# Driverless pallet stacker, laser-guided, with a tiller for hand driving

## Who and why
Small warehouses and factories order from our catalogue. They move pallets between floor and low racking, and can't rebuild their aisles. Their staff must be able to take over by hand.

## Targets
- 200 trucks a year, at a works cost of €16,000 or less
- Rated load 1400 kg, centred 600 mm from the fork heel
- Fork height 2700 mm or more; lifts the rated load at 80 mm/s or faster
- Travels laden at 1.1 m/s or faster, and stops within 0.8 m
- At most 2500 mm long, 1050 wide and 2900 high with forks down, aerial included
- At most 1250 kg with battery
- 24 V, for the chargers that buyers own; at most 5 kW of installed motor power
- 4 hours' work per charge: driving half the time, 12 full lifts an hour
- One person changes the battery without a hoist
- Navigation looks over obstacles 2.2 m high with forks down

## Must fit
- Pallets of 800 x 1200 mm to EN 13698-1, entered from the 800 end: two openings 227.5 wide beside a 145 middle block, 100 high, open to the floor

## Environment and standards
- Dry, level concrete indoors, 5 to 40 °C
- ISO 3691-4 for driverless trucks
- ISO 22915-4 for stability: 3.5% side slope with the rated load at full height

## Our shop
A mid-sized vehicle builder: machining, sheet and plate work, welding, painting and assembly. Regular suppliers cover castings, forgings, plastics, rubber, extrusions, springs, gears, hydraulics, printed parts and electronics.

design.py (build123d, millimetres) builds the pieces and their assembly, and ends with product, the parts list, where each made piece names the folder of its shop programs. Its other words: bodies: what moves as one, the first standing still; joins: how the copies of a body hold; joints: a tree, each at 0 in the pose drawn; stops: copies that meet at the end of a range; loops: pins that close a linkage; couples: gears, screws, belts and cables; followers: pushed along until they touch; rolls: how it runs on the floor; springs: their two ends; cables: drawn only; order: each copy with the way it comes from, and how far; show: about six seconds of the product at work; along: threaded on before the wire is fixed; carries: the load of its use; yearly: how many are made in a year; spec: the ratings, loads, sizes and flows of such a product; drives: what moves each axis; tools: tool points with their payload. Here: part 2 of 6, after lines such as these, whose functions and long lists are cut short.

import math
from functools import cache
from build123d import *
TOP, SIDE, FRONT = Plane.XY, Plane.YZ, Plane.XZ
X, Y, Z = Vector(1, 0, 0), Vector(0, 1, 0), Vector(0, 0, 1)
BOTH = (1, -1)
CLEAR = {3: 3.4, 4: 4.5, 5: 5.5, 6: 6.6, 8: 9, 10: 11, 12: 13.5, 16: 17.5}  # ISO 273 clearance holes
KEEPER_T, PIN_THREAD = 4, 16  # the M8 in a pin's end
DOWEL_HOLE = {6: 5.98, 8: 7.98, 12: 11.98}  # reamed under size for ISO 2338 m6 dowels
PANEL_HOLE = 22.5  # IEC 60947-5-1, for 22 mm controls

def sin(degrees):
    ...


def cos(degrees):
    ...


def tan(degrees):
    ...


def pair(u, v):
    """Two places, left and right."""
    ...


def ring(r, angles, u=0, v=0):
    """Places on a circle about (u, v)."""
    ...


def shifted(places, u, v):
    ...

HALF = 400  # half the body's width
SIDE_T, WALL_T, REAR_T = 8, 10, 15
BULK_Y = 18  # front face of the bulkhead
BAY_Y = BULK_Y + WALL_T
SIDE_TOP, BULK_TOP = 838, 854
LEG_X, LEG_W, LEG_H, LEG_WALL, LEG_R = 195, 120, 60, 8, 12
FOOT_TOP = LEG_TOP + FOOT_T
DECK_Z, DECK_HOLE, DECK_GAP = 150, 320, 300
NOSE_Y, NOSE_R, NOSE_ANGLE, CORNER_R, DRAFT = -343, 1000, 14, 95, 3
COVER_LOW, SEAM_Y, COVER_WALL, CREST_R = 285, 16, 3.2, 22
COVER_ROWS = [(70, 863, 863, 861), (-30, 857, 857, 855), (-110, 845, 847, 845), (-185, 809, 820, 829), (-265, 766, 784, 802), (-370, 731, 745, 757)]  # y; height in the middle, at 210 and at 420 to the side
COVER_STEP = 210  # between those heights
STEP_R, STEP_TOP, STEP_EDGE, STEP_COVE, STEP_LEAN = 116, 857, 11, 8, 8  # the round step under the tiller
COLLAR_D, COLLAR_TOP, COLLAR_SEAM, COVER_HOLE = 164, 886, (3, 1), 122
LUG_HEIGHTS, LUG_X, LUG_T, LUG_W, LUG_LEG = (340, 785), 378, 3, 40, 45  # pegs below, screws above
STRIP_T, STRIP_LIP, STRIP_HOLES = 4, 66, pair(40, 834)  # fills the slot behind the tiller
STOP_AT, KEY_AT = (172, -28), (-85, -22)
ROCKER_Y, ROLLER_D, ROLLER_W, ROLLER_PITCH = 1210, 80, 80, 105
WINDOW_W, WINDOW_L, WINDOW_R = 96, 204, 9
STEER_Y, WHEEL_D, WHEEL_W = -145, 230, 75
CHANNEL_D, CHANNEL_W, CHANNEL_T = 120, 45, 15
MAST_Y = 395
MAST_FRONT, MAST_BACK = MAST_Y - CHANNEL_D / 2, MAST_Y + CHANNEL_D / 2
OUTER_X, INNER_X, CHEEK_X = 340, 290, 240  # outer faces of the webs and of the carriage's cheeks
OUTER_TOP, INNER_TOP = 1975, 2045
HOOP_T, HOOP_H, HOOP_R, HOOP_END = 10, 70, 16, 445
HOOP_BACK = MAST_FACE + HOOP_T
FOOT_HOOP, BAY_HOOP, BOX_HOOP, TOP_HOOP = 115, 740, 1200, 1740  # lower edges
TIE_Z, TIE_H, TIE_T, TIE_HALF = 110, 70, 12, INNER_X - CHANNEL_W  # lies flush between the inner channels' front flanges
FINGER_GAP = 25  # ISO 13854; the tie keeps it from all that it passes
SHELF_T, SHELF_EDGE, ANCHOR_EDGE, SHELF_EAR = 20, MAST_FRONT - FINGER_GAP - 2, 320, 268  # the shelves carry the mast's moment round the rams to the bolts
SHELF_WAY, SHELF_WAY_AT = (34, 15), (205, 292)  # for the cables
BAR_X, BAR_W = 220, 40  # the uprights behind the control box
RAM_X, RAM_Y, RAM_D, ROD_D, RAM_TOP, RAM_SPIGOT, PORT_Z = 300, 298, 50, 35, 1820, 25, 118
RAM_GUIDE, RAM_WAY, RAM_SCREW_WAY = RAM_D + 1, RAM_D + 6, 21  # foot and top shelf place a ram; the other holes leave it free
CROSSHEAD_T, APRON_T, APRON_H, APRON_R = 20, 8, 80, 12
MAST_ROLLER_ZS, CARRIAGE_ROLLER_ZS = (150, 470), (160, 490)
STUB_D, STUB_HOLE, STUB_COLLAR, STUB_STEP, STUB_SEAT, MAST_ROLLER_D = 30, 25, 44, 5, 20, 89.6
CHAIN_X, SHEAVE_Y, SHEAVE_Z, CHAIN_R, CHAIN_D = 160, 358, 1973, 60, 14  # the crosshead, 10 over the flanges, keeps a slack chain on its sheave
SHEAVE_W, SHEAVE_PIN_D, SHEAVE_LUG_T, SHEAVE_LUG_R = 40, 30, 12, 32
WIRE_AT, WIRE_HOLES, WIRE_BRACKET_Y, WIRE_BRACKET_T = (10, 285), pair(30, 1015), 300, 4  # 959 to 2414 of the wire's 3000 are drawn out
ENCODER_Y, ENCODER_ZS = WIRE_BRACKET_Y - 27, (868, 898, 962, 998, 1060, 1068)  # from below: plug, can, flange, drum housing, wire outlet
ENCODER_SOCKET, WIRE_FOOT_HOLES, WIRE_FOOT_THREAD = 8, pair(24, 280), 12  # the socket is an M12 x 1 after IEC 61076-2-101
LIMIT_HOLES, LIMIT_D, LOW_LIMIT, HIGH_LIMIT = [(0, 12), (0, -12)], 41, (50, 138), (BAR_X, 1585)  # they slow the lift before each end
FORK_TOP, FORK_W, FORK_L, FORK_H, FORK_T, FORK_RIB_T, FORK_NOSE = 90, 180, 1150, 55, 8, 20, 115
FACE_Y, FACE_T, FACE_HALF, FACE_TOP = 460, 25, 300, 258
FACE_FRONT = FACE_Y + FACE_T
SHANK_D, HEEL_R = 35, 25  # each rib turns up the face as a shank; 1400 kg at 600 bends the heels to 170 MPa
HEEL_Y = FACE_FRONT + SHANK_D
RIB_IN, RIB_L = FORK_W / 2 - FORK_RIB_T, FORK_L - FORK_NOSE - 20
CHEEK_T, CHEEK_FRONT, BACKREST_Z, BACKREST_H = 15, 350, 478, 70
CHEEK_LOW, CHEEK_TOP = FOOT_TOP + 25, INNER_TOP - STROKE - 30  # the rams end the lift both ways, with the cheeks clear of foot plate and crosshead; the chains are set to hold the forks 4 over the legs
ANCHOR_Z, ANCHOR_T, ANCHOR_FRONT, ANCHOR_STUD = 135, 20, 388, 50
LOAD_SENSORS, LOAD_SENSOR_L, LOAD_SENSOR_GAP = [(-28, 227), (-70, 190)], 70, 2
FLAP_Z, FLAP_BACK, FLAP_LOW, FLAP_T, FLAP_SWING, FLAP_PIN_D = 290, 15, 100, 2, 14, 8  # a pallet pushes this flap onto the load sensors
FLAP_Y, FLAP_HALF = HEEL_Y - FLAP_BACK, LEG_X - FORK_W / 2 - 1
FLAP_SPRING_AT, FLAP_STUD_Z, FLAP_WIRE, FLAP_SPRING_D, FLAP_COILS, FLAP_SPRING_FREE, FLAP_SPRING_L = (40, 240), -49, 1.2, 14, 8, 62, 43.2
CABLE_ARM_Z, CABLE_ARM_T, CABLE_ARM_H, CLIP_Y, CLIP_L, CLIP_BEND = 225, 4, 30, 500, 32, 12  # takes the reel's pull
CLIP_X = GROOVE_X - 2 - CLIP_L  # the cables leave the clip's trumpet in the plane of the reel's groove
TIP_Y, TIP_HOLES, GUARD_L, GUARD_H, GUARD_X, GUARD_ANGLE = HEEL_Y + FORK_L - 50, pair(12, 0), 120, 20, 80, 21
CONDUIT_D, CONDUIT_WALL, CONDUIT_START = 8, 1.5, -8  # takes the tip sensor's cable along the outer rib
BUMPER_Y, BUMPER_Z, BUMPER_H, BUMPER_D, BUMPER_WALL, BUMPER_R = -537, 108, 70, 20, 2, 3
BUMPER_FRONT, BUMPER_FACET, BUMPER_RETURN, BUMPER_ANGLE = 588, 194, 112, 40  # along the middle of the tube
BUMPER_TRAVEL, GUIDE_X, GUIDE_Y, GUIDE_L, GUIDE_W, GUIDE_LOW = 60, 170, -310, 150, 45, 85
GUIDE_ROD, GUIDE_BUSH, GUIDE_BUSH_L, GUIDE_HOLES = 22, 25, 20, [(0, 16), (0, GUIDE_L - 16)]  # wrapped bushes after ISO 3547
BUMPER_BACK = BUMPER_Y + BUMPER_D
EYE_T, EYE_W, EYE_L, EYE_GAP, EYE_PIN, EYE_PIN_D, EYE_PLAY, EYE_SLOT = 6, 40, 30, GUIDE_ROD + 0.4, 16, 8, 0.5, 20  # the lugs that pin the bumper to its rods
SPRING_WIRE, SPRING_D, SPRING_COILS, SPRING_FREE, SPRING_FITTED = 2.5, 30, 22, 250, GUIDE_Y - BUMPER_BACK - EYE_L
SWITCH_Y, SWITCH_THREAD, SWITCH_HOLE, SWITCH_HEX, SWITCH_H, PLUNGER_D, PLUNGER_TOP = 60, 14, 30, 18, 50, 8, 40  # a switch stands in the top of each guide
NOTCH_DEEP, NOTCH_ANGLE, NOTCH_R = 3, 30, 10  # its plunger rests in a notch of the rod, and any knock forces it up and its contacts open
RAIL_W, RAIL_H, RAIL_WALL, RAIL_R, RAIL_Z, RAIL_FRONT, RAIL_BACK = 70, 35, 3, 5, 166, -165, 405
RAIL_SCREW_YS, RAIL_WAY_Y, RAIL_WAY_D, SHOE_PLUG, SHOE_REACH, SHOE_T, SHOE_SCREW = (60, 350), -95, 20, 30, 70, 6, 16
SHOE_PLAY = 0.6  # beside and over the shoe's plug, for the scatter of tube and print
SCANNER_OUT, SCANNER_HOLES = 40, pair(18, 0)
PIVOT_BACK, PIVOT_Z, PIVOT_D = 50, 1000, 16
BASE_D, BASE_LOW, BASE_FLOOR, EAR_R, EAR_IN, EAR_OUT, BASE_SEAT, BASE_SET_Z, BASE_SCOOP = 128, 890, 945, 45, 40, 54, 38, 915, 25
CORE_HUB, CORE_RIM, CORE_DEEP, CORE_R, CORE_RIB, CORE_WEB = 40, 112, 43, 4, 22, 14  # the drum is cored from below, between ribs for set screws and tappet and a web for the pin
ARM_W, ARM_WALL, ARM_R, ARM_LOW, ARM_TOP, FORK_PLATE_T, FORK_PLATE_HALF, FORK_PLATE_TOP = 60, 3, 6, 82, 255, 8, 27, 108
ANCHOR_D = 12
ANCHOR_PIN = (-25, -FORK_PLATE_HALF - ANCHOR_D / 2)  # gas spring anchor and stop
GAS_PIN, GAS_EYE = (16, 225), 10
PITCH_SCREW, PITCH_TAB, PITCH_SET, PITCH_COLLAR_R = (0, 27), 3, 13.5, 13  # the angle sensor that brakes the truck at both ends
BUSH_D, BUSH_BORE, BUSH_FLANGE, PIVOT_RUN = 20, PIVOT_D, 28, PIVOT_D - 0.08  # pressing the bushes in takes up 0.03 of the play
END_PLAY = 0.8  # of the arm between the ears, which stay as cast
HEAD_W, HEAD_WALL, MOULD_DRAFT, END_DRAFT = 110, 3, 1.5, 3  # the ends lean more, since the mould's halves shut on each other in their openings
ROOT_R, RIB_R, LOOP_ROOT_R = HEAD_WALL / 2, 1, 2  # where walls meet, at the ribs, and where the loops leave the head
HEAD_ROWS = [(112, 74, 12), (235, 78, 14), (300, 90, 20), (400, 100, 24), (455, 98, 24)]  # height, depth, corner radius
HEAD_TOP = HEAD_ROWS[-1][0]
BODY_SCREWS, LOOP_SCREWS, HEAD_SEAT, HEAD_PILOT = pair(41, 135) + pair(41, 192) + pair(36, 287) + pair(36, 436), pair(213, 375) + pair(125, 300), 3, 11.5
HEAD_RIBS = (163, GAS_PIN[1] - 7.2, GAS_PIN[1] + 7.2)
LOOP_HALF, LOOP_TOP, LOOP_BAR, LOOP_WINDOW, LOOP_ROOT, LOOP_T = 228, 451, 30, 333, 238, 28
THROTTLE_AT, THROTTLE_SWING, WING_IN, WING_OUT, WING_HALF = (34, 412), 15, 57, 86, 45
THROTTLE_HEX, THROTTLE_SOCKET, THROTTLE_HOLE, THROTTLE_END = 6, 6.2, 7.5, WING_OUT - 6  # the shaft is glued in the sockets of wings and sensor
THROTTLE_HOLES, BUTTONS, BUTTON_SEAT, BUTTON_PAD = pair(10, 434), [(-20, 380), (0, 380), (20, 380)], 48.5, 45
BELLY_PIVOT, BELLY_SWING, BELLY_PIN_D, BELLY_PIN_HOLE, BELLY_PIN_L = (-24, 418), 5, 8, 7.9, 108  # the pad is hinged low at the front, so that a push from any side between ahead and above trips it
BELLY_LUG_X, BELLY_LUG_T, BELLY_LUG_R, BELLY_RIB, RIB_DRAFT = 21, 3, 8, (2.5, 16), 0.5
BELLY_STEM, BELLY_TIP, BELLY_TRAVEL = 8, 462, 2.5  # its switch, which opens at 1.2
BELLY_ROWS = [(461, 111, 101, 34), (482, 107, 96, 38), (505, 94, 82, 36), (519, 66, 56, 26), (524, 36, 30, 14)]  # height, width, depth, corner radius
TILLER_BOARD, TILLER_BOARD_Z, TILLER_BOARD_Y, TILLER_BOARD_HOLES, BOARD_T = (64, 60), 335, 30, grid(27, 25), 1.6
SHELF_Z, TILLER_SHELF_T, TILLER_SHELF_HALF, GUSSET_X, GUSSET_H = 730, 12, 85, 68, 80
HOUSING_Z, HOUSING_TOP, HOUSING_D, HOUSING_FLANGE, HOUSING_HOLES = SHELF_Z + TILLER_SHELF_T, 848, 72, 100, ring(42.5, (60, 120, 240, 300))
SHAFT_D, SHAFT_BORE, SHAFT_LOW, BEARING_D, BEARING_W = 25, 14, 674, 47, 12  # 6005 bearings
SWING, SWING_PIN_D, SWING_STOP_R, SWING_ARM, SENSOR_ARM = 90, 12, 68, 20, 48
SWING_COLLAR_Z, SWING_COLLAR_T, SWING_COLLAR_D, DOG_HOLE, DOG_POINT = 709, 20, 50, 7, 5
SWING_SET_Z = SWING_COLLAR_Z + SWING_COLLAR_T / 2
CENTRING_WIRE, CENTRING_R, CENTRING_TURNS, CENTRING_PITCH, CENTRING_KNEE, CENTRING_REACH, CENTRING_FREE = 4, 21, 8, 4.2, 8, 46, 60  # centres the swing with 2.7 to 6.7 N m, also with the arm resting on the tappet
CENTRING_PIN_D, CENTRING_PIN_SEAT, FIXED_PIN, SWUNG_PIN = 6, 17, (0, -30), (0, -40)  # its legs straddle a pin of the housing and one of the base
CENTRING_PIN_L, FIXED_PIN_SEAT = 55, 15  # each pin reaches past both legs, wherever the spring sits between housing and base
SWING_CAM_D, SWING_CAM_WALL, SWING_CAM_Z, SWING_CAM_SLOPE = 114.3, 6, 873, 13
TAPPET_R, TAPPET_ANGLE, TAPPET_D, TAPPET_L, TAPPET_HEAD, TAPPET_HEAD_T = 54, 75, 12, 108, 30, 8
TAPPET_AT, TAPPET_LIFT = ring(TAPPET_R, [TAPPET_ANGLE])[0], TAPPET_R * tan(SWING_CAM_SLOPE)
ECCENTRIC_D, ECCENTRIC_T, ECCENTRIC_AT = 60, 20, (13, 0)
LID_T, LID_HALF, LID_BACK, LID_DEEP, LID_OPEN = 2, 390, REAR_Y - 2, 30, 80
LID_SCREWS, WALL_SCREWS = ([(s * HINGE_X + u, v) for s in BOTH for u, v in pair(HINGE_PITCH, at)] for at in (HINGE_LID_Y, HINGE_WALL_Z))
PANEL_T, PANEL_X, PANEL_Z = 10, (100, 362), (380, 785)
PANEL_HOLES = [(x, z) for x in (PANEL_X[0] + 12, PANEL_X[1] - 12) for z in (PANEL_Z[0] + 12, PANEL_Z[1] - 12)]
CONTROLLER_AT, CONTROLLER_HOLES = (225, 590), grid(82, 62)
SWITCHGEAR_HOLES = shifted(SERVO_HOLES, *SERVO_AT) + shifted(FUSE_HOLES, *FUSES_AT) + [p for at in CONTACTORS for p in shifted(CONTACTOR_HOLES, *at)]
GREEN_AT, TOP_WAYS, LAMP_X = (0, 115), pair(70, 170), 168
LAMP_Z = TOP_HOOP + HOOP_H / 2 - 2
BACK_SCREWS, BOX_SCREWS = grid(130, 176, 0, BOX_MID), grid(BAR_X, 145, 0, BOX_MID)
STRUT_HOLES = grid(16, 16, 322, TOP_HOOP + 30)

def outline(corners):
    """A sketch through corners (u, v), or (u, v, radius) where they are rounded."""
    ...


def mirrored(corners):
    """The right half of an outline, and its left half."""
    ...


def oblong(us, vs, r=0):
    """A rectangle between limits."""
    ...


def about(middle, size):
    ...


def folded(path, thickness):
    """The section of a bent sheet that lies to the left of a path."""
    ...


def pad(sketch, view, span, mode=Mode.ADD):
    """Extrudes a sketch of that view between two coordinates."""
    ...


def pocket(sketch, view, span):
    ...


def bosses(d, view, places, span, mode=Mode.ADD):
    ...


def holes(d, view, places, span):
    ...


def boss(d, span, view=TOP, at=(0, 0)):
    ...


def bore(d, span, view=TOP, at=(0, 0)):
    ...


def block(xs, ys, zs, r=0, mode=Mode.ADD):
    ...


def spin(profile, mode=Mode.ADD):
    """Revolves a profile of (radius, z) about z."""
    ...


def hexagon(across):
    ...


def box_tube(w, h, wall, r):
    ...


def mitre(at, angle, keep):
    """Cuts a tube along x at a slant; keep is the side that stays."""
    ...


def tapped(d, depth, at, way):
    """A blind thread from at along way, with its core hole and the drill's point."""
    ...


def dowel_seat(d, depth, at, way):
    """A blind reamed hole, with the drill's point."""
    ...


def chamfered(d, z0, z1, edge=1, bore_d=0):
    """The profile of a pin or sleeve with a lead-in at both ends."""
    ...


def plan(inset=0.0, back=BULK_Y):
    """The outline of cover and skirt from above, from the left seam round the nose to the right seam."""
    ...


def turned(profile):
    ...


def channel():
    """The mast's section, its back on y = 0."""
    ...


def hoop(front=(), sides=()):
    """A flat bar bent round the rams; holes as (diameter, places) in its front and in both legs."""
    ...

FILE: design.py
def make_top_hoop():
    return hoop([(CLEAR[10], pair(LAMP_X, LAMP_Z - TOP_HOOP))], [(8, shifted(STRUT_HOLES, 0, -TOP_HOOP))])


def shelf(thickness, edge, ram_hole, openings, ways=()):
    """Stiffens a hoop, round the rams; openings as (diameter, places)."""
    through, flange = (0, thickness), OUTER_X - CHANNEL_W
    with BuildPart() as part:
        pad(outline(mirrored([(OUTER_X, HOOP_BACK, HOOP_R), (OUTER_X, MAST_FRONT), (flange, MAST_FRONT), (flange - 2, MAST_FRONT - 3), (SHELF_EAR + 6, MAST_FRONT - 3), (SHELF_EAR - (ANCHOR_EDGE - edge) / 2, edge)])), TOP, through)
        holes(ram_hole, TOP, pair(RAM_X, RAM_Y), through)
        for d, places in openings:
            holes(d, TOP, places, through)
        for x, y in ways:
            pocket(oblong(about(x, SHELF_WAY[0]), about(y, SHELF_WAY[1]), 6), TOP, through)
    return part.part


def make_mast_shelf():
    with BuildPart() as part:
        add(shelf(SHELF_T, SHELF_EDGE, RAM_WAY, [], pair(*SHELF_WAY_AT)))
        for at in shifted(WIRE_FOOT_HOLES, WIRE_AT[0], 0):
            tapped(6, WIRE_FOOT_THREAD, (*at, SHELF_T), -Z)
    return part.part


def make_anchor_shelf():
    """Each chain pulls on it with 7.4 kN."""
    return shelf(ANCHOR_T, ANCHOR_EDGE, RAM_GUIDE, [(CLEAR[16], pair(CHAIN_X, SHEAVE_Y - CHAIN_R)), (12, [WIRE_AT])])


def make_box_bar():
    with BuildPart() as part:
        pad(oblong(about(0, BAR_W), (BOX_HOOP + HOOP_H, TOP_HOOP)), FRONT, (0, HOOP_T))
        holes(CLEAR[6], FRONT, [(0, z) for x, z in BOX_SCREWS if x > 0], (0, HOOP_T))
        holes(4, FRONT, shifted(LIMIT_HOLES, 0, HIGH_LIMIT[1]), (0, HOOP_T))
    return part.part


def make_wire_bracket():
    foot = BAY_HOOP + HOOP_H
    with BuildPart() as part:
        back = WIRE_BRACKET_Y + WIRE_BRACKET_T
        pad(folded([(HOOP_BACK + 5, foot), (back, foot, 2 * WIRE_BRACKET_T), (back, ENCODER_ZS[4])], WIRE_BRACKET_T), SIDE, (-44, 44))
        holes(CLEAR[6], TOP, WIRE_FOOT_HOLES, (foot, foot + WIRE_BRACKET_T))
        holes(CLEAR[4], FRONT, WIRE_HOLES, (WIRE_BRACKET_Y, back))
    return part.part


# ---- Inner mast: one weldment

ROLLER_STUB = [(0, -CHANNEL_T), (STUB_HOLE / 2 - 0.1, -CHANNEL_T), (STUB_HOLE / 2 - 0.1, 0), (STUB_COLLAR / 2, 0), (STUB_COLLAR / 2, STUB_STEP), (STUB_D / 2 + 0.01, STUB_STEP),
               (STUB_D / 2 + 0.01, STUB_STEP + STUB_SEAT - 1), (STUB_D / 2 - 1, STUB_STEP + STUB_SEAT), (0, STUB_STEP + STUB_SEAT)]
SHEAVE_SPAN = SHEAVE_W / 2 + 0.5 + SHEAVE_LUG_T
SHEAVE_PIN = [(0, -SHEAVE_SPAN - 5), (19, -SHEAVE_SPAN - 5), (20, -SHEAVE_SPAN - 4), (20, -SHEAVE_SPAN), (SHEAVE_PIN_D / 2, -SHEAVE_SPAN), (SHEAVE_PIN_D / 2, SHEAVE_SPAN - 1), (SHEAVE_PIN_D / 2 - 1, SHEAVE_SPAN), (0, SHEAVE_SPAN)]


def make_inner_channel():
    with BuildPart() as part:
        pad(channel(), TOP, (0, INNER_TOP - FOOT_TOP))
        holes(STUB_HOLE, FRONT, [(0, z - FOOT_TOP) for z in MAST_ROLLER_ZS], (0, CHANNEL_T))
    return part.part


def make_roller_stub():
    return turned(ROLLER_STUB)


def make_mast_tie():
    with BuildPart() as part:
        pad(oblong((-TIE_HALF, TIE_HALF), (0, TIE_H)), FRONT, (0, TIE_T))
    return part.part


def make_crosshead():
    with BuildPart() as part:
        pad(outline(mirrored([(OUTER_X - APRON_T, HOOP_BACK + APRON_T, APRON_R), (OUTER_X - APRON_T, MAST_BACK)])), TOP, (0, CROSSHEAD_T))
        holes(RAM_SCREW_WAY, TOP, pair(RAM_X, RAM_Y), (0, CROSSHEAD_T))
        bore(6, (0, CROSSHEAD_T), at=WIRE_AT)
    return part.part


def make_crosshead_apron():
    bend = APRON_R + APRON_T
    with BuildPart() as part:
        pad(folded([(-OUTER_X, MAST_BACK), (-OUTER_X, HOOP_BACK, bend), (OUTER_X, HOOP_BACK, bend), (OUTER_X, MAST_BACK)], APRON_T), TOP, (-APRON_H, 0))
    return part.part


def make_sheave_lug():
    with BuildPart() as part:
        pad(oblong(about(0, 2 * SHEAVE_LUG_R), (0, INNER_TOP - SHEAVE_Z)), SIDE, about(0, SHEAVE_LUG_T))
        boss(2 * SHEAVE_LUG_R, about(0, SHEAVE_LUG_T), SIDE)
        bore(SHEAVE_PIN_D + 0.4, about(0, SHEAVE_LUG_T), SIDE)
    return part.part


def make_sheave_pin():
    with BuildPart() as part:
        spin(SHEAVE_PIN)
        tapped(8, PIN_THREAD, (0, 0, SHEAVE_SPAN), -Z)
    return part.part


def make_pin_keeper():
    with BuildPart() as part:
        boss(40, (0, KEEPER_T))
        bore(CLEAR[8], (0, KEEPER_T))
    return part.part


# ---- Carriage and forks: one weldment

def make_carriage_cheek():
    """Its foot is set back from the inner mast's tie."""
    foot, knee = MAST_FRONT + TIE_T + FINGER_GAP, TIE_Z + TIE_H + FINGER_GAP
    with BuildPart() as part:
        pad(outline([(foot, CHEEK_LOW, 6), (FACE_Y, CHEEK_LOW), (FACE_Y, BACKREST_Z + BACKREST_H), (MAST_Y + 25, CHEEK_TOP, 6), (CHEEK_FRONT, CHEEK_TOP, 20), (CHEEK_FRONT, knee + 40, 20), (foot, knee, 20)]), SIDE, about(0, CHEEK_T))
        holes(STUB_HOLE, SIDE, [(MAST_Y, z) for z in CARRIAGE_ROLLER_ZS], about(0, CHEEK_T))
    return part.part


def make_carriage_face():
    low = FORK_TOP - FORK_H
    with BuildPart() as part:
        pad(outline(mirrored([(LEG_X - RIB_IN, low), (LEG_X - RIB_IN, FORK_TOP - FORK_T, 3), (LEG_X + RIB_IN, FORK_TOP - FORK_T, 3), (LEG_X + RIB_IN, low), (FACE_HALF, low, 5), (FACE_HALF, FACE_TOP, 15)])), FRONT, (0, FACE_T))
        holes(18, FRONT, LOAD_SENSORS, (0, FACE_T))
        bore(6, (0, FACE_T), FRONT, FLAP_SPRING_AT)
    return part.part


def make_backrest():
    with BuildPart() as part:
        pad(oblong((-FACE_HALF, FACE_HALF), (0, BACKREST_H), 12), FRONT, (0, FACE_T))
    return part.part


def make_anchor_bar():
    with BuildPart() as part:
        block(about(0, 2 * (CHEEK_X - CHEEK_T)), (ANCHOR_FRONT, FACE_Y), (0, ANCHOR_T))
        holes(CLEAR[16], TOP, pair(CHAIN_X, SHEAVE_Y + CHAIN_R), (0, ANCHOR_T))
    return part.part


def make_cable_arm():
    back = FACE_FRONT - CABLE_ARM_T
    with BuildPart() as part:
        pad(folded([(FACE_HALF, back), (CLIP_X, back, 2 * CABLE_ARM_T), (CLIP_X, CLIP_Y + CABLE_ARM_H / 2)], CABLE_ARM_T), TOP, about(0, CABLE_ARM_H))
        bore(16, (CLIP_X - CABLE_ARM_T, CLIP_X), SIDE, (CLIP_Y, 0))
    return part.part


def make_fork_top():
    """Lies between its ribs, so that no weld crosses them at the heel; notches by the face let the cable down."""
    notch = RIB_IN - CONDUIT_D - 1
    with BuildPart() as part:
        pad(outline(mirrored([(notch, -SHANK_D), (notch, CONDUIT_START, 3), (RIB_IN, CONDUIT_START), (RIB_IN, RIB_L), (FORK_W / 2, RIB_L), (FORK_W / 2, FORK_L - FORK_NOSE, 80), (45, FORK_L, 35)])), TOP, (-FORK_T, 0))
        pocket(oblong(about(0, WINDOW_W), about(ROCKER_Y - HEEL_Y, WINDOW_L - 30), 15), TOP, (-FORK_T, 0))  # the rollers show through when it is down
        holes(4, TOP, shifted(TIP_HOLES, 0, TIP_Y - HEEL_Y), (-FORK_T, 0))
    return part.part


def make_fork_rib():
    """Blade and shank in one; counts from the heel. The inner ones carry the flap's pins."""
    pin = (-FLAP_BACK, FLAP_Z - FORK_TOP)
    top = pin[1] + FLAP_BACK
    with BuildPart() as part:
        pad(outline([(-SHANK_D, -FORK_H), (RIB_L - 200, -FORK_H, 200), (RIB_L, -FORK_T - GUARD_H, 8), (RIB_L, 0), (0, 0, HEEL_R), (0, top, FLAP_BACK), (-SHANK_D, top, FLAP_BACK)]), SIDE, about(0, FORK_RIB_T))
        bore(DOWEL_HOLE[FLAP_PIN_D], about(0, FORK_RIB_T), SIDE, pin)
    return part.part


def make_tip_guard():
    with BuildPart() as part:
        pad(outline([(0, 0), (0, -GUARD_H), (GUARD_L - 20, -GUARD_H, 15), (GUARD_L, -4), (GUARD_L, 0)]), SIDE, about(0, FORK_T))
    return part.part


def make_fork_conduit():
    return sleeve(CONDUIT_D, CONDUIT_D - 2 * CONDUIT_WALL, (CONDUIT_START, RIB_L))


def make_pallet_flap():
    """Counts from its pins, pushed home: its flanges then lie on the face, and when it stands out their tails lie on the face's top."""
    low, back, tail, top = FLAP_LOW - FLAP_Z, FACE_FRONT - FLAP_Y, FACE_Y - FLAP_Y, 12
    rest = lambda y: (FACE_TOP - FLAP_Z) / cos(FLAP_SWING) - y * tan(FLAP_SWING)
    with BuildPart() as part:
        pad(folded([(FLAP_HALF, tail), (FLAP_HALF, FLAP_BACK, 2 * FLAP_T), (-FLAP_HALF, FLAP_BACK, 2 * FLAP_T), (-FLAP_HALF, tail)], FLAP_T), TOP, (low, top))
        pad(outline([(FLAP_BACK, low), (FLAP_BACK, top), (tail, top, 10), (tail, rest(tail), 3), (back, rest(back)), (back, low, 3)]), SIDE, about(0, 2 * FLAP_HALF), Mode.INTERSECT)
        bore(FLAP_PIN_D + 0.5, about(0, 2 * FLAP_HALF), SIDE)
        bore(6, (FLAP_BACK - FLAP_T, FLAP_BACK), FRONT, (FLAP_SPRING_AT[0], FLAP_STUD_Z))
    return part.part


def make_flap_spring():
    return sleeve(FLAP_SPRING_D, FLAP_SPRING_D - 2 * FLAP_WIRE, (0, FLAP_SPRING_L))


# ---- Bumper and side rails

BUMPER_MITRES = {"front": (BUMPER_FRONT, BUMPER_ANGLE / 2, -BUMPER_ANGLE / 2), "facet": (BUMPER_FACET, BUMPER_ANGLE / 2, BUMPER_ANGLE / 2 - 45), "return": (BUMPER_RETURN, 45 - BUMPER_ANGLE / 2, 0)}
ROD_L, ROD_NOSE = GUIDE_Y + GUIDE_L - BUMPER_BACK, 6
BUMPER_ROD = chamfered(GUIDE_ROD, ROD_NOSE, ROD_L)
NOTCH_AT, NOTCH_FLOOR = GUIDE_Y + SWITCH_Y - BUMPER_BACK, GUIDE_ROD / 2 - NOTCH_DEEP


def bumper_tube(which):
    length, start, end = BUMPER_MITRES[which]
    with BuildPart() as part:
        pad(box_tube(BUMPER_D, BUMPER_H, BUMPER_WALL, BUMPER_R), SIDE, (-BUMPER_D, length + BUMPER_D))
        mitre(0, start, 1)
        mitre(length, end, -1)
    return part.part


def make_bumper_front():
    return bumper_tube("front")


def make_bumper_facet():
    return bumper_tube("facet")


def make_bumper_return():
    return bumper_tube("return")


def bumper_lug(slot):
    """The bumper swings on a pin at each rod, so that a knock at a corner pushes the nearer rod in alone and cannot jam it."""
    with BuildPart() as part:
        pad(outline(mirrored([(EYE_W / 2, 0), (EYE_W / 2, EYE_L, 4)])), TOP, about(0, EYE_T))
        with BuildSketch():
            with Locations((0, EYE_PIN)):
                SlotOverall(slot, EYE_PIN_D + EYE_PLAY) if slot else Circle((EYE_PIN_D + EYE_PLAY) / 2)
        extrude(amount=EYE_T, both=True, mode=Mode.SUBTRACT)
    return part.part


def make_bumper_lug():
    return bumper_lug(0)


def make_slotted_lug():
    return bumper_lug(EYE_SLOT)


def make_bumper_rod():
    """Ground shafting of one diameter; a man's foot on the bumper bends it to 280 MPa at most. The notch is in its top, -y, and stays between the bushes."""
    apex, flank = NOTCH_FLOOR - NOTCH_R * (1 / cos(NOTCH_ANGLE) - 1), 2 * NOTCH_R
    with BuildPart() as part:
        spin(BUMPER_ROD)
        pocket(outline([(-apex, NOTCH_AT, NOTCH_R)] + [(-apex - flank * tan(NOTCH_ANGLE), NOTCH_AT + s * flank) for s in BOTH]), SIDE, about(0, GUIDE_ROD))
        bore(DOWEL_HOLE[EYE_PIN_D], about(0, GUIDE_ROD), FRONT, (0, EYE_PIN))
        tapped(8, PIN_THREAD, (0, 0, ROD_L), -Z)
    return part.part


def make_bumper_guide():
    """Counts from its front face, on the rod's axis."""
    low, top = GUIDE_LOW - BUMPER_Z, DECK_Z - BUMPER_Z
    with BuildPart() as part:
        block(about(0, GUIDE_W), (0, GUIDE_L), (low, top))
        bore(GUIDE_BUSH, (0, GUIDE_L), FRONT)
        for x, y in GUIDE_HOLES:
            tapped(8, 18, (x, y, top), -Z)
        bore(SWITCH_THREAD, (0, top), at=(0, SWITCH_Y))
    return part.part


def make_bumper_stop():
    """Hangs under the deck behind a rod's keeper; the keeper's screw passes through it."""
    with BuildPart() as part:
        pad(outline(mirrored([(20, DECK_Z - BUMPER_Z), (20, -20, 10)])), FRONT, (0, WALL_T))
        bore(16, (0, WALL_T), FRONT)
    return part.part


def make_bumper_spring():
    with BuildPart() as part:
        boss(SPRING_D, (0, SPRING_FITTED))
        bore(SPRING_D - 2 * SPRING_WIRE, (0, SPRING_FITTED))
    return part.part


def make_side_rail():
    """Its screws go in through the outer wall; the same rail serves both sides, turned over."""
    with BuildPart() as part:
        pad(box_tube(RAIL_W, RAIL_H, RAIL_WALL, RAIL_R), FRONT, (RAIL_FRONT, RAIL_BACK))
        holes(CLEAR[8], SIDE, [(y, 0) for y in RAIL_SCREW_YS], (-RAIL_W / 2, 0))
        holes(15, SIDE, [(y, 0) for y in RAIL_SCREW_YS], (0, RAIL_W / 2))
        bore(RAIL_WAY_D, (-RAIL_W / 2, 0), SIDE, (RAIL_WAY_Y, 0))
        holes(CLEAR[5], TOP, [(0, RAIL_BACK - SHOE_SCREW)], about(0, RAIL_H))
    return part.part


def make_scanner_shoe():
    """Plugs the right rail's end, and carries the rear scanner beyond it; its screw draws the plug onto the rail's lower wall."""
    half_w, half_h = RAIL_W / 2 - RAIL_WALL, RAIL_H / 2 - RAIL_WALL
    with BuildPart() as part:
        pad(oblong((SHOE_PLAY - half_w, half_w - SHOE_PLAY), (-half_h, half_h - SHOE_PLAY), RAIL_R - RAIL_WALL + 0.5), FRONT, (0, SHOE_PLUG))
        chamfer(part.faces().sort_by(Axis.Y)[-1].edges(), 1)
        pad(oblong(about(0, RAIL_W), about(0, RAIL_H), RAIL_R), FRONT, (-SHOE_T, 0))
        pad(outline(mirrored([(RAIL_W / 2 - RAIL_R, -SHOE_T), (RAIL_W / 2 - RAIL_R, -SHOE_REACH, 12)])), TOP, (-RAIL_H / 2, SHOE_T - RAIL_H / 2))
        holes(CLEAR[3], TOP, shifted(SCANNER_HOLES, 0, -SCANNER_OUT), about(0, RAIL_H))
        bore(3.8, about(0, RAIL_H), at=(0, SHOE_SCREW))
        for s in BOTH:
            pocket(oblong(sorted((s * 5, s * 29)), (-12, 11.5), 2), FRONT, (0, SHOE_PLUG))
        holes(10, FRONT, pair(16, 0), (-SHOE_T, 0))
    return part.part


# ---- Cover and lid

def cover_crown(wall):
    """All that lies under the cover's dished top, less a wall."""
    sections = []
    for k in range(-2, 3):
        points = []
        for row, before, after in zip(COVER_ROWS, COVER_ROWS[:1] + COVER_ROWS, COVER_ROWS[1:] + COVER_ROWS[-1:]):
            slope = (after[1 + abs(k)] - before[1 + abs(k)]) / (after[0] - before[0])
            points.append((row[0], row[1 + abs(k)] - wall * math.hypot(1, slope)))
        with BuildSketch(SIDE.offset(k * COVER_STEP)) as section:
            with BuildLine():
                add(Edge.make_spline([Vector(*p) for p in points], parameters=[-y for y, z in points]))
                Polyline(points[-1], (points[-1][0], 0), (points[0][0], 0), points[0])
            make_face()
        sections.append(section.sketch.face())
    return Solid.make_loft([s.outer_wire() for s in sections])


def cover_step(wall):
    """The round step under the tiller, which runs out to the seam with draft."""
    sections = []
    for z in (740, STEP_TOP + 20):
        r = STEP_R - wall + (STEP_TOP - z) * tan(STEP_LEAN)
        a, b = (r * cos(2 * DRAFT), STEER_Y - r * sin(2 * DRAFT)), (r * cos(2 * DRAFT) + 200 * sin(2 * DRAFT), STEER_Y - r * sin(2 * DRAFT) + 200 * cos(2 * DRAFT))
        with BuildSketch(TOP.offset(z)) as section:
            with BuildLine():
                ThreePointArc(a, (0, STEER_Y - r), (-a[0], a[1]))
                Polyline(a, b, (-b[0], b[1]), (-a[0], a[1]))
            make_face()
        sections.append(section.sketch.face())
    with BuildPart() as step:
        loft(sections, ruled=True)
        split(bisect_by=step_plane(wall), keep=Keep.BOTTOM)
        rim = step.faces().sort_by(Axis.Z)[-1].edges().sort_by(Axis.Y)[:-1]
        fillet(rim, STEP_EDGE - wall)
    return step.part


def step_plane(below=0.0):
    return Plane((0, STEER_Y, STEP_TOP), x_dir=X, z_dir=(0, -sin(DRAFT), cos(DRAFT))).offset(-below)


@cache
def cover_body(wall=0.0, low=COVER_LOW - 40):
    """The cover as a solid, or with its wall taken off, the tool that it is formed over; it runs on past the trim."""
    with BuildPart() as body:
        pad(outline(plan(wall, SEAM_Y + 30)), TOP, (low, STEP_TOP + 50))
        add(cover_crown(wall), mode=Mode.INTERSECT)
        crest = [e for e in body.faces().sort_by(Axis.Z)[-1].edges() if e.center().Y < SEAM_Y]
        fillet(crest, CREST_R - wall)
        add(cover_step(wall))
        fillet([e for e in body.edges(Select.NEW) if e.center().Y < SEAM_Y], STEP_COVE + wall)
    return body.part


def cover_seat(at):
    """The plane on the cover's top at (x, y), for a switch."""
    point, normal = max(cover_body().find_intersection_points(Axis((*at, 0), Z)), key=lambda hit: hit[0].Z)
    return Plane(point, x_dir=X - normal * normal.X, z_dir=normal)


def tiller_slot():
    """Open to the rear, so that the cover draws off forward with the tiller in place"""
    with BuildSketch() as slot:
        SlotCenterPoint((0, -STEER_Y), (0, 0), COVER_HOLE)
    return slot.sketch


def make_cover():
    with BuildPart() as part:
        add(cover_body())
        add(cover_body(COVER_WALL), mode=Mode.SUBTRACT)
        block((-2 * HALF, 2 * HALF), (2 * NOSE_Y, SEAM_Y), (COVER_LOW, 2 * STEP_TOP), mode=Mode.INTERSECT)
        pocket(Pos(0, STEER_Y) * tiller_slot(), TOP, about(STEP_TOP, 40))
        for at in (STOP_AT, KEY_AT):
            bore(PANEL_HOLE, (-10, 10), cover_seat(at))
    return part.part


def collar_body(wall=0.0):
    with BuildPart() as body:
        spin([(0, -12), (COLLAR_D / 2 - wall, -12), (COLLAR_D / 2 - 3 - wall, COLLAR_TOP - STEP_TOP - wall, 6 - wall), (0, COLLAR_TOP - STEP_TOP - wall)])
        split(bisect_by=Plane((0, 0, 0), z_dir=step_plane().z_dir))
    return body.part


def collar_seam():
    """The seam that runs up both sides."""
    width, deep = COLLAR_SEAM
    with BuildPart() as seam:
        block(about(0, 2 * COLLAR_D), about(0, width), (-12, COLLAR_TOP - STEP_TOP))
        split(bisect_by=Plane((0, 0, 0), z_dir=step_plane().z_dir))
        add(collar_body(deep), mode=Mode.SUBTRACT)
    return seam.part


def make_collar():
    with BuildPart() as part:
        add(collar_body())
        add([collar_body(HEAD_WALL), collar_seam()], mode=Mode.SUBTRACT)
        extrude(TOP.offset(COLLAR_TOP - STEP_TOP) * tiller_slot(), -50, taper=-MOULD_DRAFT, mode=Mode.SUBTRACT)
    return part.part


def make_cover_strip():
    top = lambda y: STEP_TOP + (y - STEER_Y) * tan(DRAFT)
    nose = STEER_Y + STRIP_LIP
    with BuildPart() as part:
        pad(folded([(BULK_Y, STRIP_HOLES[0][1] - 10), (BULK_Y, top(BULK_Y), 2 * STRIP_T), (nose, top(nose), STRIP_T), (nose, COLLAR_TOP)], STRIP_T), SIDE, about(0, COVER_HOLE - 2))
        holes(CLEAR[5], FRONT, STRIP_HOLES, (BULK_Y - STRIP_T, BULK_Y))
    return part.part


def make_cover_lug():
    """Bonded inside the cover's side; its short leg lies on the bulkhead."""
    corner = HALF - COVER_WALL / cos(DRAFT) - LUG_X
    with BuildPart() as part:
        pad(folded([(corner - LUG_LEG * sin(DRAFT), -LUG_LEG * cos(DRAFT)), (corner, 0, 2 * LUG_T), (-10, 0)], LUG_T), TOP, about(0, LUG_W))
        bore(8.7, (-LUG_T, 0), FRONT)
    return part.part

def make_battery_lid():
    top, bend = BULK_TOP + LID_T, 2 * LID_T
    with BuildPart() as part:
        pad(folded([(LID_HALF, top - LID_DEEP), (LID_HALF, top, bend), (-LID_HALF, top, bend), (-LID_HALF, top - LID_DEEP)], LID_T), FRONT, (BAY_Y + 3, LID_BACK))
        pad(outline(mirrored([(LID_HALF - 8, BAY_Y + 3), (LID_HALF - 8, BULK_Y + 1, 4)])), TOP, (BULK_TOP, top))
        holes(CLEAR[5], TOP, LID_SCREWS, (BULK_TOP, top))
        pocket(oblong(about(0, 100), (50, 76), 12), TOP, (BULK_TOP, top))  # hand hole, which also airs the battery
    return part.part


# ---- Power section

def make_power_panel():
    through = (0, PANEL_T)
    with BuildPart() as part:
        pad(oblong(PANEL_X, PANEL_Z, 8), FRONT, through)
        holes(CLEAR[6], FRONT, PANEL_HOLES, through)
        holes(5, FRONT, shifted(CONTROLLER_HOLES, *CONTROLLER_AT) + SWITCHGEAR_HOLES, through)
    return part.part


# ---- Tiller

HOUSING_H, HOUSING_SEAT = HOUSING_TOP - HOUSING_Z, BEARING_D - 0.02
TILLER_HOUSING = [(BEARING_D / 2 + 0.5, 0), (HOUSING_FLANGE / 2, 0), (HOUSING_FLANGE / 2, 10), (HOUSING_D / 2, 10), (HOUSING_D / 2, HOUSING_H - 1), (HOUSING_D / 2 - 1, HOUSING_H), (BEARING_D / 2 + 0.5, HOUSING_H), (HOUSING_SEAT / 2, HOUSING_H - 0.5),
                  (HOUSING_SEAT / 2, HOUSING_H - BEARING_W), (21, HOUSING_H - BEARING_W), (21, BEARING_W), (HOUSING_SEAT / 2, BEARING_W), (HOUSING_SEAT / 2, 0.5)]
SHAFT_TOP = BASE_LOW + BASE_SEAT - 2
TILLER_SHAFT = [(SHAFT_BORE / 2, SHAFT_LOW), (SHAFT_D / 2 - 1, SHAFT_LOW), (SHAFT_D / 2 + 0.005, SHAFT_LOW + 1), (SHAFT_D / 2 + 0.005, HOUSING_TOP), (16, HOUSING_TOP), (16, BASE_LOW), (SHAFT_D / 2 - 0.02, BASE_LOW), (SHAFT_D / 2 - 0.02, SHAFT_TOP - 1), (SHAFT_D / 2 - 1, SHAFT_TOP), (SHAFT_BORE / 2, SHAFT_TOP)]
SLIP_BORE = SHAFT_D + 0.03
SWING_SPACER = chamfered(32, SWING_COLLAR_Z + SWING_COLLAR_T, HOUSING_Z - 0.1, 0.5, SHAFT_D + 0.2)
TILLER_PIN = [(0, -EAR_OUT - 3), (12, -EAR_OUT - 3), (13, -EAR_OUT - 2), (13, -EAR_OUT), (PIVOT_D / 2 + 0.02, -EAR_OUT), (PIVOT_D / 2 + 0.02, -EAR_IN - 1), (PIVOT_RUN / 2, -EAR_IN),
              (PIVOT_RUN / 2, EAR_OUT - 1), (PIVOT_D / 2 - 1, EAR_OUT), (0, EAR_OUT)]  # tight only under its head
TAPPET_STEM = TAPPET_D / 2 - 0.025
TAPPET = [(0, tan(SWING_CAM_SLOPE)), (1, tan(SWING_CAM_SLOPE)), (TAPPET_STEM, TAPPET_STEM * tan(SWING_CAM_SLOPE)), (TAPPET_STEM, TAPPET_L - TAPPET_HEAD_T), (TAPPET_HEAD / 2, TAPPET_L - TAPPET_HEAD_T),
          (TAPPET_HEAD / 2, TAPPET_L - 0.5), (TAPPET_HEAD / 2 - 0.5, TAPPET_L), (0, TAPPET_L)]  # its point has the cam's slope, so that they touch along a line
KNEE_X = (CENTRING_PIN_D + CENTRING_WIRE) / 2 - CENTRING_KNEE
KNEE_ANGLE = math.degrees(math.acos(-KNEE_X / (CENTRING_R + CENTRING_KNEE)))
KNEE_Y = -(CENTRING_R + CENTRING_KNEE) * sin(KNEE_ANGLE)
CENTRING_WRAP = 360 * CENTRING_TURNS - 2 * (90 - KNEE_ANGLE)
CENTRING_H = CENTRING_PITCH * CENTRING_WRAP / 360
CENTRING_TIPS = [Vector(s * (KNEE_X + CENTRING_KNEE), -CENTRING_REACH, CENTRING_WIRE / 2 + z) for s, z in ((-1, 0), (1, CENTRING_H))]
BUSH_LIP = EAR_IN - ARM_W / 2 - FORK_PLATE_T - END_PLAY / 2
TILLER_BUSH = [(BUSH_BORE / 2, -FORK_PLATE_T), (BUSH_D / 2 - 0.5, -FORK_PLATE_T), (BUSH_D / 2 + 0.02, 0.5 - FORK_PLATE_T), (BUSH_D / 2 + 0.02, 0), (BUSH_FLANGE / 2, 0), (BUSH_FLANGE / 2, BUSH_LIP), (BUSH_BORE / 2, BUSH_LIP)]
GAS_SPACER = chamfered(18, GAS_EYE / 2 + 0.1, ARM_W / 2 - ARM_WALL - 0.1, 0.5, ANCHOR_D + 0.2)
BELLY_PIN = chamfered(BELLY_PIN_D, *about(0, BELLY_PIN_L), 0.5)
SENSOR_POST = chamfered(10, 0, SHELF_Z - SWING_COLLAR_Z + 2, 0.5, CLEAR[5])


def make_tiller_housing():
    with BuildPart() as part:
        spin(TILLER_HOUSING)
        holes(CLEAR[6], TOP, HOUSING_HOLES, (0, 10))
        dowel_seat(CENTRING_PIN_D, FIXED_PIN_SEAT, (*FIXED_PIN, HOUSING_H), -Z)
    return part.part


def make_tiller_shaft():
    with BuildPart() as part:
        spin(TILLER_SHAFT)
        holes(DOG_HOLE, SIDE, [(0, SWING_SET_Z), (0, BASE_SET_Z)], about(0, SHAFT_D + 1))
    return part.part


def make_swing_collar():
    """Its arm meets the stop pins; two dog-point screws enter the shaft's wall and leave its bore to the cable."""
    through = about(SWING_SET_Z, SWING_COLLAR_T)
    with BuildPart() as part:
        pad(outline(mirrored([(SWING_ARM / 2, 0), (SWING_ARM / 2, -SWING_STOP_R - 8, 4)])), TOP, through)
        boss(SWING_COLLAR_D, through)
        bore(SLIP_BORE, through)
        bore(10, about(0, SWING_COLLAR_D), SIDE, (0, SWING_SET_Z))
    return part.part


def make_swing_spacer():
    return turned(SWING_SPACER)


def make_sensor_post():
    return turned(SENSOR_POST)


def make_centring_spring():
    """Its legs cross, so that a swing either way winds it tighter; the coils are drawn as a ring."""
    with BuildPart() as part:
        boss(2 * CENTRING_R + CENTRING_WIRE + 0.2, (-0.05, CENTRING_H + CENTRING_WIRE + 0.05))
        bore(2 * CENTRING_R - CENTRING_WIRE - 0.2, (-1, CENTRING_H + 2 * CENTRING_WIRE))
        for tip in CENTRING_TIPS:
            s = math.copysign(1, tip.X)
            with BuildLine() as leg:
                Line(tip, (tip.X, KNEE_Y, tip.Z))
                TangentArc((tip.X, KNEE_Y, tip.Z), (-s * CENTRING_R * cos(KNEE_ANGLE), -CENTRING_R * sin(KNEE_ANGLE), tip.Z), tangent=Y)
            with BuildSketch(Plane(tip, z_dir=Y)):
                Circle(CENTRING_WIRE / 2 - 0.01)
            sweep(path=leg.line)
    return part.part


def make_tappet():
    return turned(TAPPET)


def make_eccentric():
    with BuildPart() as part:
        boss(ECCENTRIC_D, (-ECCENTRIC_T, 0), SIDE, ECCENTRIC_AT)
        bore(BUSH_D + 1, (-ECCENTRIC_T, 0), SIDE)
    return part.part


def drum_pockets():
    """Keep the drum's walls even, so that the gate under its hub feeds them."""
    with BuildPart() as pockets:
        with BuildSketch():
            Circle(CORE_RIM / 2 - CORE_R)
            Circle(CORE_HUB / 2 + CORE_R, mode=Mode.SUBTRACT)
            for angle, width in ((0, CORE_RIB), (TAPPET_ANGLE, CORE_RIB), (180, CORE_RIB), (270, CORE_WEB)):
                Rectangle(CORE_RIM, width + 2 * CORE_R, angle, align=(Align.MIN, Align.CENTER), mode=Mode.SUBTRACT)
            offset(amount=CORE_R)
        extrude(amount=CORE_DEEP)
        fillet(pockets.edges().group_by(Axis.Z)[-1], CORE_R - 1)
    return pockets.part


def tiller_casting():
    """Drum and ears as cast; counts from the drum's underside."""
    r, floor, pin = BASE_D / 2, BASE_FLOOR - BASE_LOW, PIVOT_Z - BASE_LOW
    (y0, z0), (y1, z1) = ring(EAR_R, (-30, 130), PIVOT_BACK, pin)
    with BuildPart() as ears:
        pad(outline([(-r, 20), (y0 - (z0 - 20) * tan(30), 20), (y0, z0), (y1, z1), (-r, z1 - (y1 + r) * tan(40))]), SIDE, (-EAR_OUT, EAR_OUT))
        boss(2 * EAR_R, (-EAR_OUT, EAR_OUT), SIDE, (PIVOT_BACK, pin))
        with BuildSketch():
            Circle(r - 4)
            Rectangle(2 * r, 2 * r, align=(Align.CENTER, Align.MIN))
        extrude(amount=2 * pin, mode=Mode.INTERSECT)
        block((-EAR_IN, EAR_IN), (0, 2 * r), (floor, 2 * pin), mode=Mode.SUBTRACT)
        pocket(outline(mirrored([(EAR_IN, floor, BASE_SCOOP), (EAR_IN, 2 * pin)])), FRONT, (-r, 0))  # the scoop that the arm sinks into
    with BuildPart() as casting:
        spin([(0, 0), (r, 0, 2), (r, floor, 4), (0, floor)])
        add(ears.part)
        add(drum_pockets(), mode=Mode.SUBTRACT)
    return casting.part


def make_tiller_base():
    pin = (PIVOT_BACK, PIVOT_Z - BASE_LOW)
    with BuildPart() as part:
        add(tiller_casting())
        bore(SHAFT_D, (0, BASE_SEAT))
        bore(SHAFT_BORE + 4, (BASE_SEAT, BASE_FLOOR - BASE_LOW))
        bore(10, about(0, BASE_D), SIDE, (0, BASE_SET_Z - BASE_LOW))
        bore(TAPPET_D, (0, BASE_FLOOR - BASE_LOW), at=TAPPET_AT)
        dowel_seat(CENTRING_PIN_D, CENTRING_PIN_SEAT, (*SWUNG_PIN, 0), Z)
        bore(PIVOT_D, (-EAR_OUT, EAR_OUT), SIDE, pin)
        bore(DOWEL_HOLE[ANCHOR_D], (-EAR_OUT, EAR_OUT), SIDE, shifted([ANCHOR_PIN], *pin)[0])
    return part.part


def make_tiller_arm():
    with BuildPart() as part:
        pad(box_tube(ARM_W, ARM_W, ARM_WALL, ARM_R), TOP, (ARM_LOW, ARM_TOP))
        bore(DOWEL_HOLE[ANCHOR_D], about(0, ARM_W), SIDE, GAS_PIN)
    return part.part


def make_arm_plate():
    """Its front edge meets the anchor pin when the arm is down, and its tail when it is up."""
    half, (y, z) = FORK_PLATE_HALF, ANCHOR_PIN
    stop = y + ANCHOR_D / 2
    with BuildPart() as part:
        pad(outline([(-half + 5, FORK_PLATE_TOP, 4), (-half, ARM_LOW - 10), (-half, -12, 10), (stop, -21, 3), (stop, z - 10, 3), (0, z - 10, 15), (half, -14, 20), (half, ARM_LOW - 10), (half - 5, FORK_PLATE_TOP, 4)]), SIDE, about(0, FORK_PLATE_T))
        bore(BUSH_D, about(0, FORK_PLATE_T), SIDE)
        bore(4, about(0, FORK_PLATE_T), SIDE, PITCH_SCREW)
    return part.part


def make_tiller_pin():
    return turned(TILLER_PIN)


def make_tiller_bush():
    return turned(TILLER_BUSH)


def make_gas_spacer():
    return turned(GAS_SPACER)


def make_throttle_shaft():
    with BuildPart() as part:
        pad(hexagon(THROTTLE_HEX), TOP, (-THROTTLE_END, THROTTLE_END))
    return part.part


@cache
def head_body(wall=0.0):
    """The half of the head toward +y with its two loops, less a wall."""
    half, (low, *_), top = HEAD_W / 2 - wall, HEAD_ROWS[0], LOOP_TOP - wall
    bar, out = LOOP_BAR - wall, LOOP_HALF - wall
    with BuildPart() as loops:
        pad(outline(mirrored([(out, top, 62 - wall), (out, 292 + wall, 75 - wall), (HEAD_W / 2 + 15, LOOP_ROOT + wall, 30)])), FRONT, about(0, LOOP_T - 2 * wall))
        pocket(oblong((bar - LOOP_HALF, LOOP_HALF - bar), (LOOP_WINDOW - wall, LOOP_TOP - bar), 34 + wall), FRONT, about(0, LOOP_T))
        fillet([e for e in loops.edges() if abs(e.center().Y) > LOOP_T / 2 - wall - 0.1], 13 - wall)
        split(bisect_by=FRONT, keep=Keep.BOTTOM)
    with BuildPart() as body:
        for z, depth, r in HEAD_ROWS:
            y = depth / 2 - wall
            add(TOP.offset(z) * outline(mirrored([(half, 0), (half - y * tan(MOULD_DRAFT), y, r - wall)])))
        loft()
        for z, s in ((low + wall, 1), (HEAD_TOP - wall, -1)):
            split(bisect_by=Plane((0, 0, z), z_dir=(0, -sin(END_DRAFT), s * cos(END_DRAFT))))
        if wall:
            ends = body.faces().sort_by(Axis.Z)
            fillet([e for end in (ends[0], ends[-1]) for e in end.edges() if e.center().Y > 1], ROOT_R)
        add(loops.part)
        fillet([e for e in body.edges(Select.NEW) if e.center().Y > 1], LOOP_ROOT_R + wall)
    return body.part


def cones(d, places, span, taper, mode=Mode.ADD):
    """Bosses or wells along y with draft: d at the first coordinate, wider by the taper at the second."""
    a, b = span
    for x, z in places:
        add(Solid.make_cone(d / 2, d / 2 + abs(b - a) * tan(taper), abs(b - a), Plane((x, a, z), z_dir=(0, b - a, 0))), mode=mode)


def head_wells(rear):
    """What the mould's outer half sinks into a shell."""
    with BuildPart() as wells:
        if rear:
            cones(7, BODY_SCREWS, (HEAD_PILOT + HEAD_WALL, 60), 0.6)
            bosses(16, FRONT, BUTTONS, (BUTTON_SEAT, 60))
        else:
            cones(10, BODY_SCREWS + LOOP_SCREWS, (HEAD_SEAT, 60), 0.6)
    return wells.part


def head_shell(rear):
    """Ribs clamp the arm, and two of them take the gas spring's pin between them."""
    with BuildPart() as room:
        add(head_body(HEAD_WALL))
        for z in HEAD_RIBS:
            pocket(outline([(0, z - 0.7), (50, z - 1.2), (50, z + 1.2), (0, z + 0.7)]), SIDE, about(0, HEAD_W))
        fillet([e for e in room.edges() if e.center().Y > 1 and any(abs(e.center().Z - z) < 1.5 for z in HEAD_RIBS)], RIB_R)
        cones(10.5 if rear else 14, BODY_SCREWS + LOOP_SCREWS, (0, 60), 0.6, Mode.SUBTRACT)
        if rear:
            cones(6, shifted(TILLER_BOARD_HOLES, 0, TILLER_BOARD_Z), (TILLER_BOARD_Y, 60), 0.6, Mode.SUBTRACT)
            cones(6, THROTTLE_HOLES, (THROTTLE_AT[0] - 8, 60), 0.6, Mode.SUBTRACT)
            cones(18, BUTTONS, (BUTTON_PAD, 60), 0.6, Mode.SUBTRACT)
    with BuildPart() as part:
        add(head_body())
        add([room.part, head_wells(rear)], mode=Mode.SUBTRACT)
        pocket(outline(mirrored([(ARM_W / 2 + 0.45, 0), (ARM_W / 2 + 0.1, ARM_W / 2, 4)])), TOP, (0, ARM_TOP))
        pocket(outline(mirrored([(10.4, 0), (10.1, 10.1, 9)])), TOP, (HEAD_TOP - 2 * HEAD_WALL, HEAD_TOP))
        if rear:
            cones(3.9, BODY_SCREWS + LOOP_SCREWS, (0, HEAD_PILOT), -0.6, Mode.SUBTRACT)
            cones(2.4, shifted(TILLER_BOARD_HOLES, 0, TILLER_BOARD_Z), (TILLER_BOARD_Y, TILLER_BOARD_Y + 11), -0.6, Mode.SUBTRACT)
            cones(2.4, THROTTLE_HOLES, (THROTTLE_AT[0] - 8, THROTTLE_AT[0] + 10), -0.6, Mode.SUBTRACT)
            cones(12.3, BUTTONS, (BUTTON_PAD, BUTTON_SEAT), -0.6, Mode.SUBTRACT)
        else:
            cones(5.4, BODY_SCREWS + LOOP_SCREWS, (0, HEAD_SEAT), -0.6, Mode.SUBTRACT)
    return part.part


def head_front_shell():
    """With two slots in its top for the belly pad's lugs."""
    depth = BELLY_LUG_R - BELLY_PIVOT[0]
    with BuildPart() as part:
        add(head_shell(False))
        for s in BOTH:
            pocket(Pos(s * BELLY_LUG_X, 0) * outline(mirrored([(BELLY_LUG_T / 2 + 0.6, 0), (BELLY_LUG_T / 2 + 0.3, depth)])), TOP, (HEAD_TOP - 2 * HEAD_WALL, HEAD_TOP))
    return part.part


def make_head_front():
    with BuildPart() as part:
        add(head_front_shell())
        bore(BELLY_PIN_HOLE, about(0, HEAD_W), SIDE, (-BELLY_PIVOT[0], BELLY_PIVOT[1]))
    return part.part


def make_head_rear():
    with BuildPart() as part:
        add(head_shell(True))
        bore(THROTTLE_HOLE, about(0, HEAD_W), SIDE, THROTTLE_AT)
    return part.part


def make_throttle_wing():
    with BuildPart() as part:
        pad(outline([(-12, 0, 60), (0, -WING_HALF - 16, 4), (12, 0, 60), (0, WING_HALF + 16, 4)]), SIDE, (WING_IN, WING_OUT))
        fillet(part.faces().sort_by(Axis.X)[-1].edges(), 3)
        pocket(hexagon(THROTTLE_SOCKET), SIDE, (WING_IN, THROTTLE_END))
    return part.part


def belly_body(wall=0.0):
    with BuildPart() as body:
        for k, (z, width, depth, r) in enumerate(BELLY_ROWS):
            with BuildSketch(TOP.offset(z - wall * k / 4)):
                RectangleRounded(width - 2 * wall, depth - 2 * wall, r - wall)
        loft()
    return body.part


def belly_shell():
    """Its middle rib presses the switch, and two more run down as lugs: their front edges stop it at rest, and their rear edges when it is pushed home."""
    (y, z), r, rim, top = BELLY_PIVOT, BELLY_LUG_R, BELLY_ROWS[0][0], BELLY_ROWS[-1][0]
    back, front = y - y * cos(BELLY_SWING) - (HEAD_TOP - z) * sin(BELLY_SWING), lambda at: (y - r + (HEAD_TOP - at) * tan(RIB_DRAFT), at)
    with BuildPart() as ribs:
        for s in BOTH:
            section = Pos(s * BELLY_LUG_X, 0, HEAD_TOP) * outline(mirrored([(BELLY_LUG_T / 2, -HEAD_W / 2), (BELLY_LUG_T / 2, back, RIB_R)]))
            extrude(section, top - HEAD_TOP, taper=-RIB_DRAFT)
            extrude(section, z - r - HEAD_TOP, taper=RIB_DRAFT)
        extrude(TOP.offset(BELLY_TIP) * oblong(about(0, BELLY_RIB[0]), about(0, BELLY_RIB[1])), top - BELLY_TIP, taper=-RIB_DRAFT)
        pocket(outline([(-HEAD_W, z - r), front(z - r), front(rim), (-HEAD_W, rim)]), SIDE, about(0, HEAD_W))
        pocket(outline([(y + r, z - r), (0, z - r), (0, HEAD_TOP - 15)]), SIDE, about(0, HEAD_W))
    with BuildPart() as room:
        add(belly_body(HEAD_WALL))
        dome = room.part.shell()
        add(ribs.part, mode=Mode.SUBTRACT)
        fillet([e for e in room.edges(Select.NEW) if e.center().Z > BELLY_TIP and dome.distance_to(e.center()) < 0.01], RIB_R)
    with BuildPart() as part:
        add(belly_body())
        add(room.part, mode=Mode.SUBTRACT)
        add(split(ribs.part, TOP.offset(rim), Keep.BOTTOM, mode=Mode.PRIVATE))
    return part.part
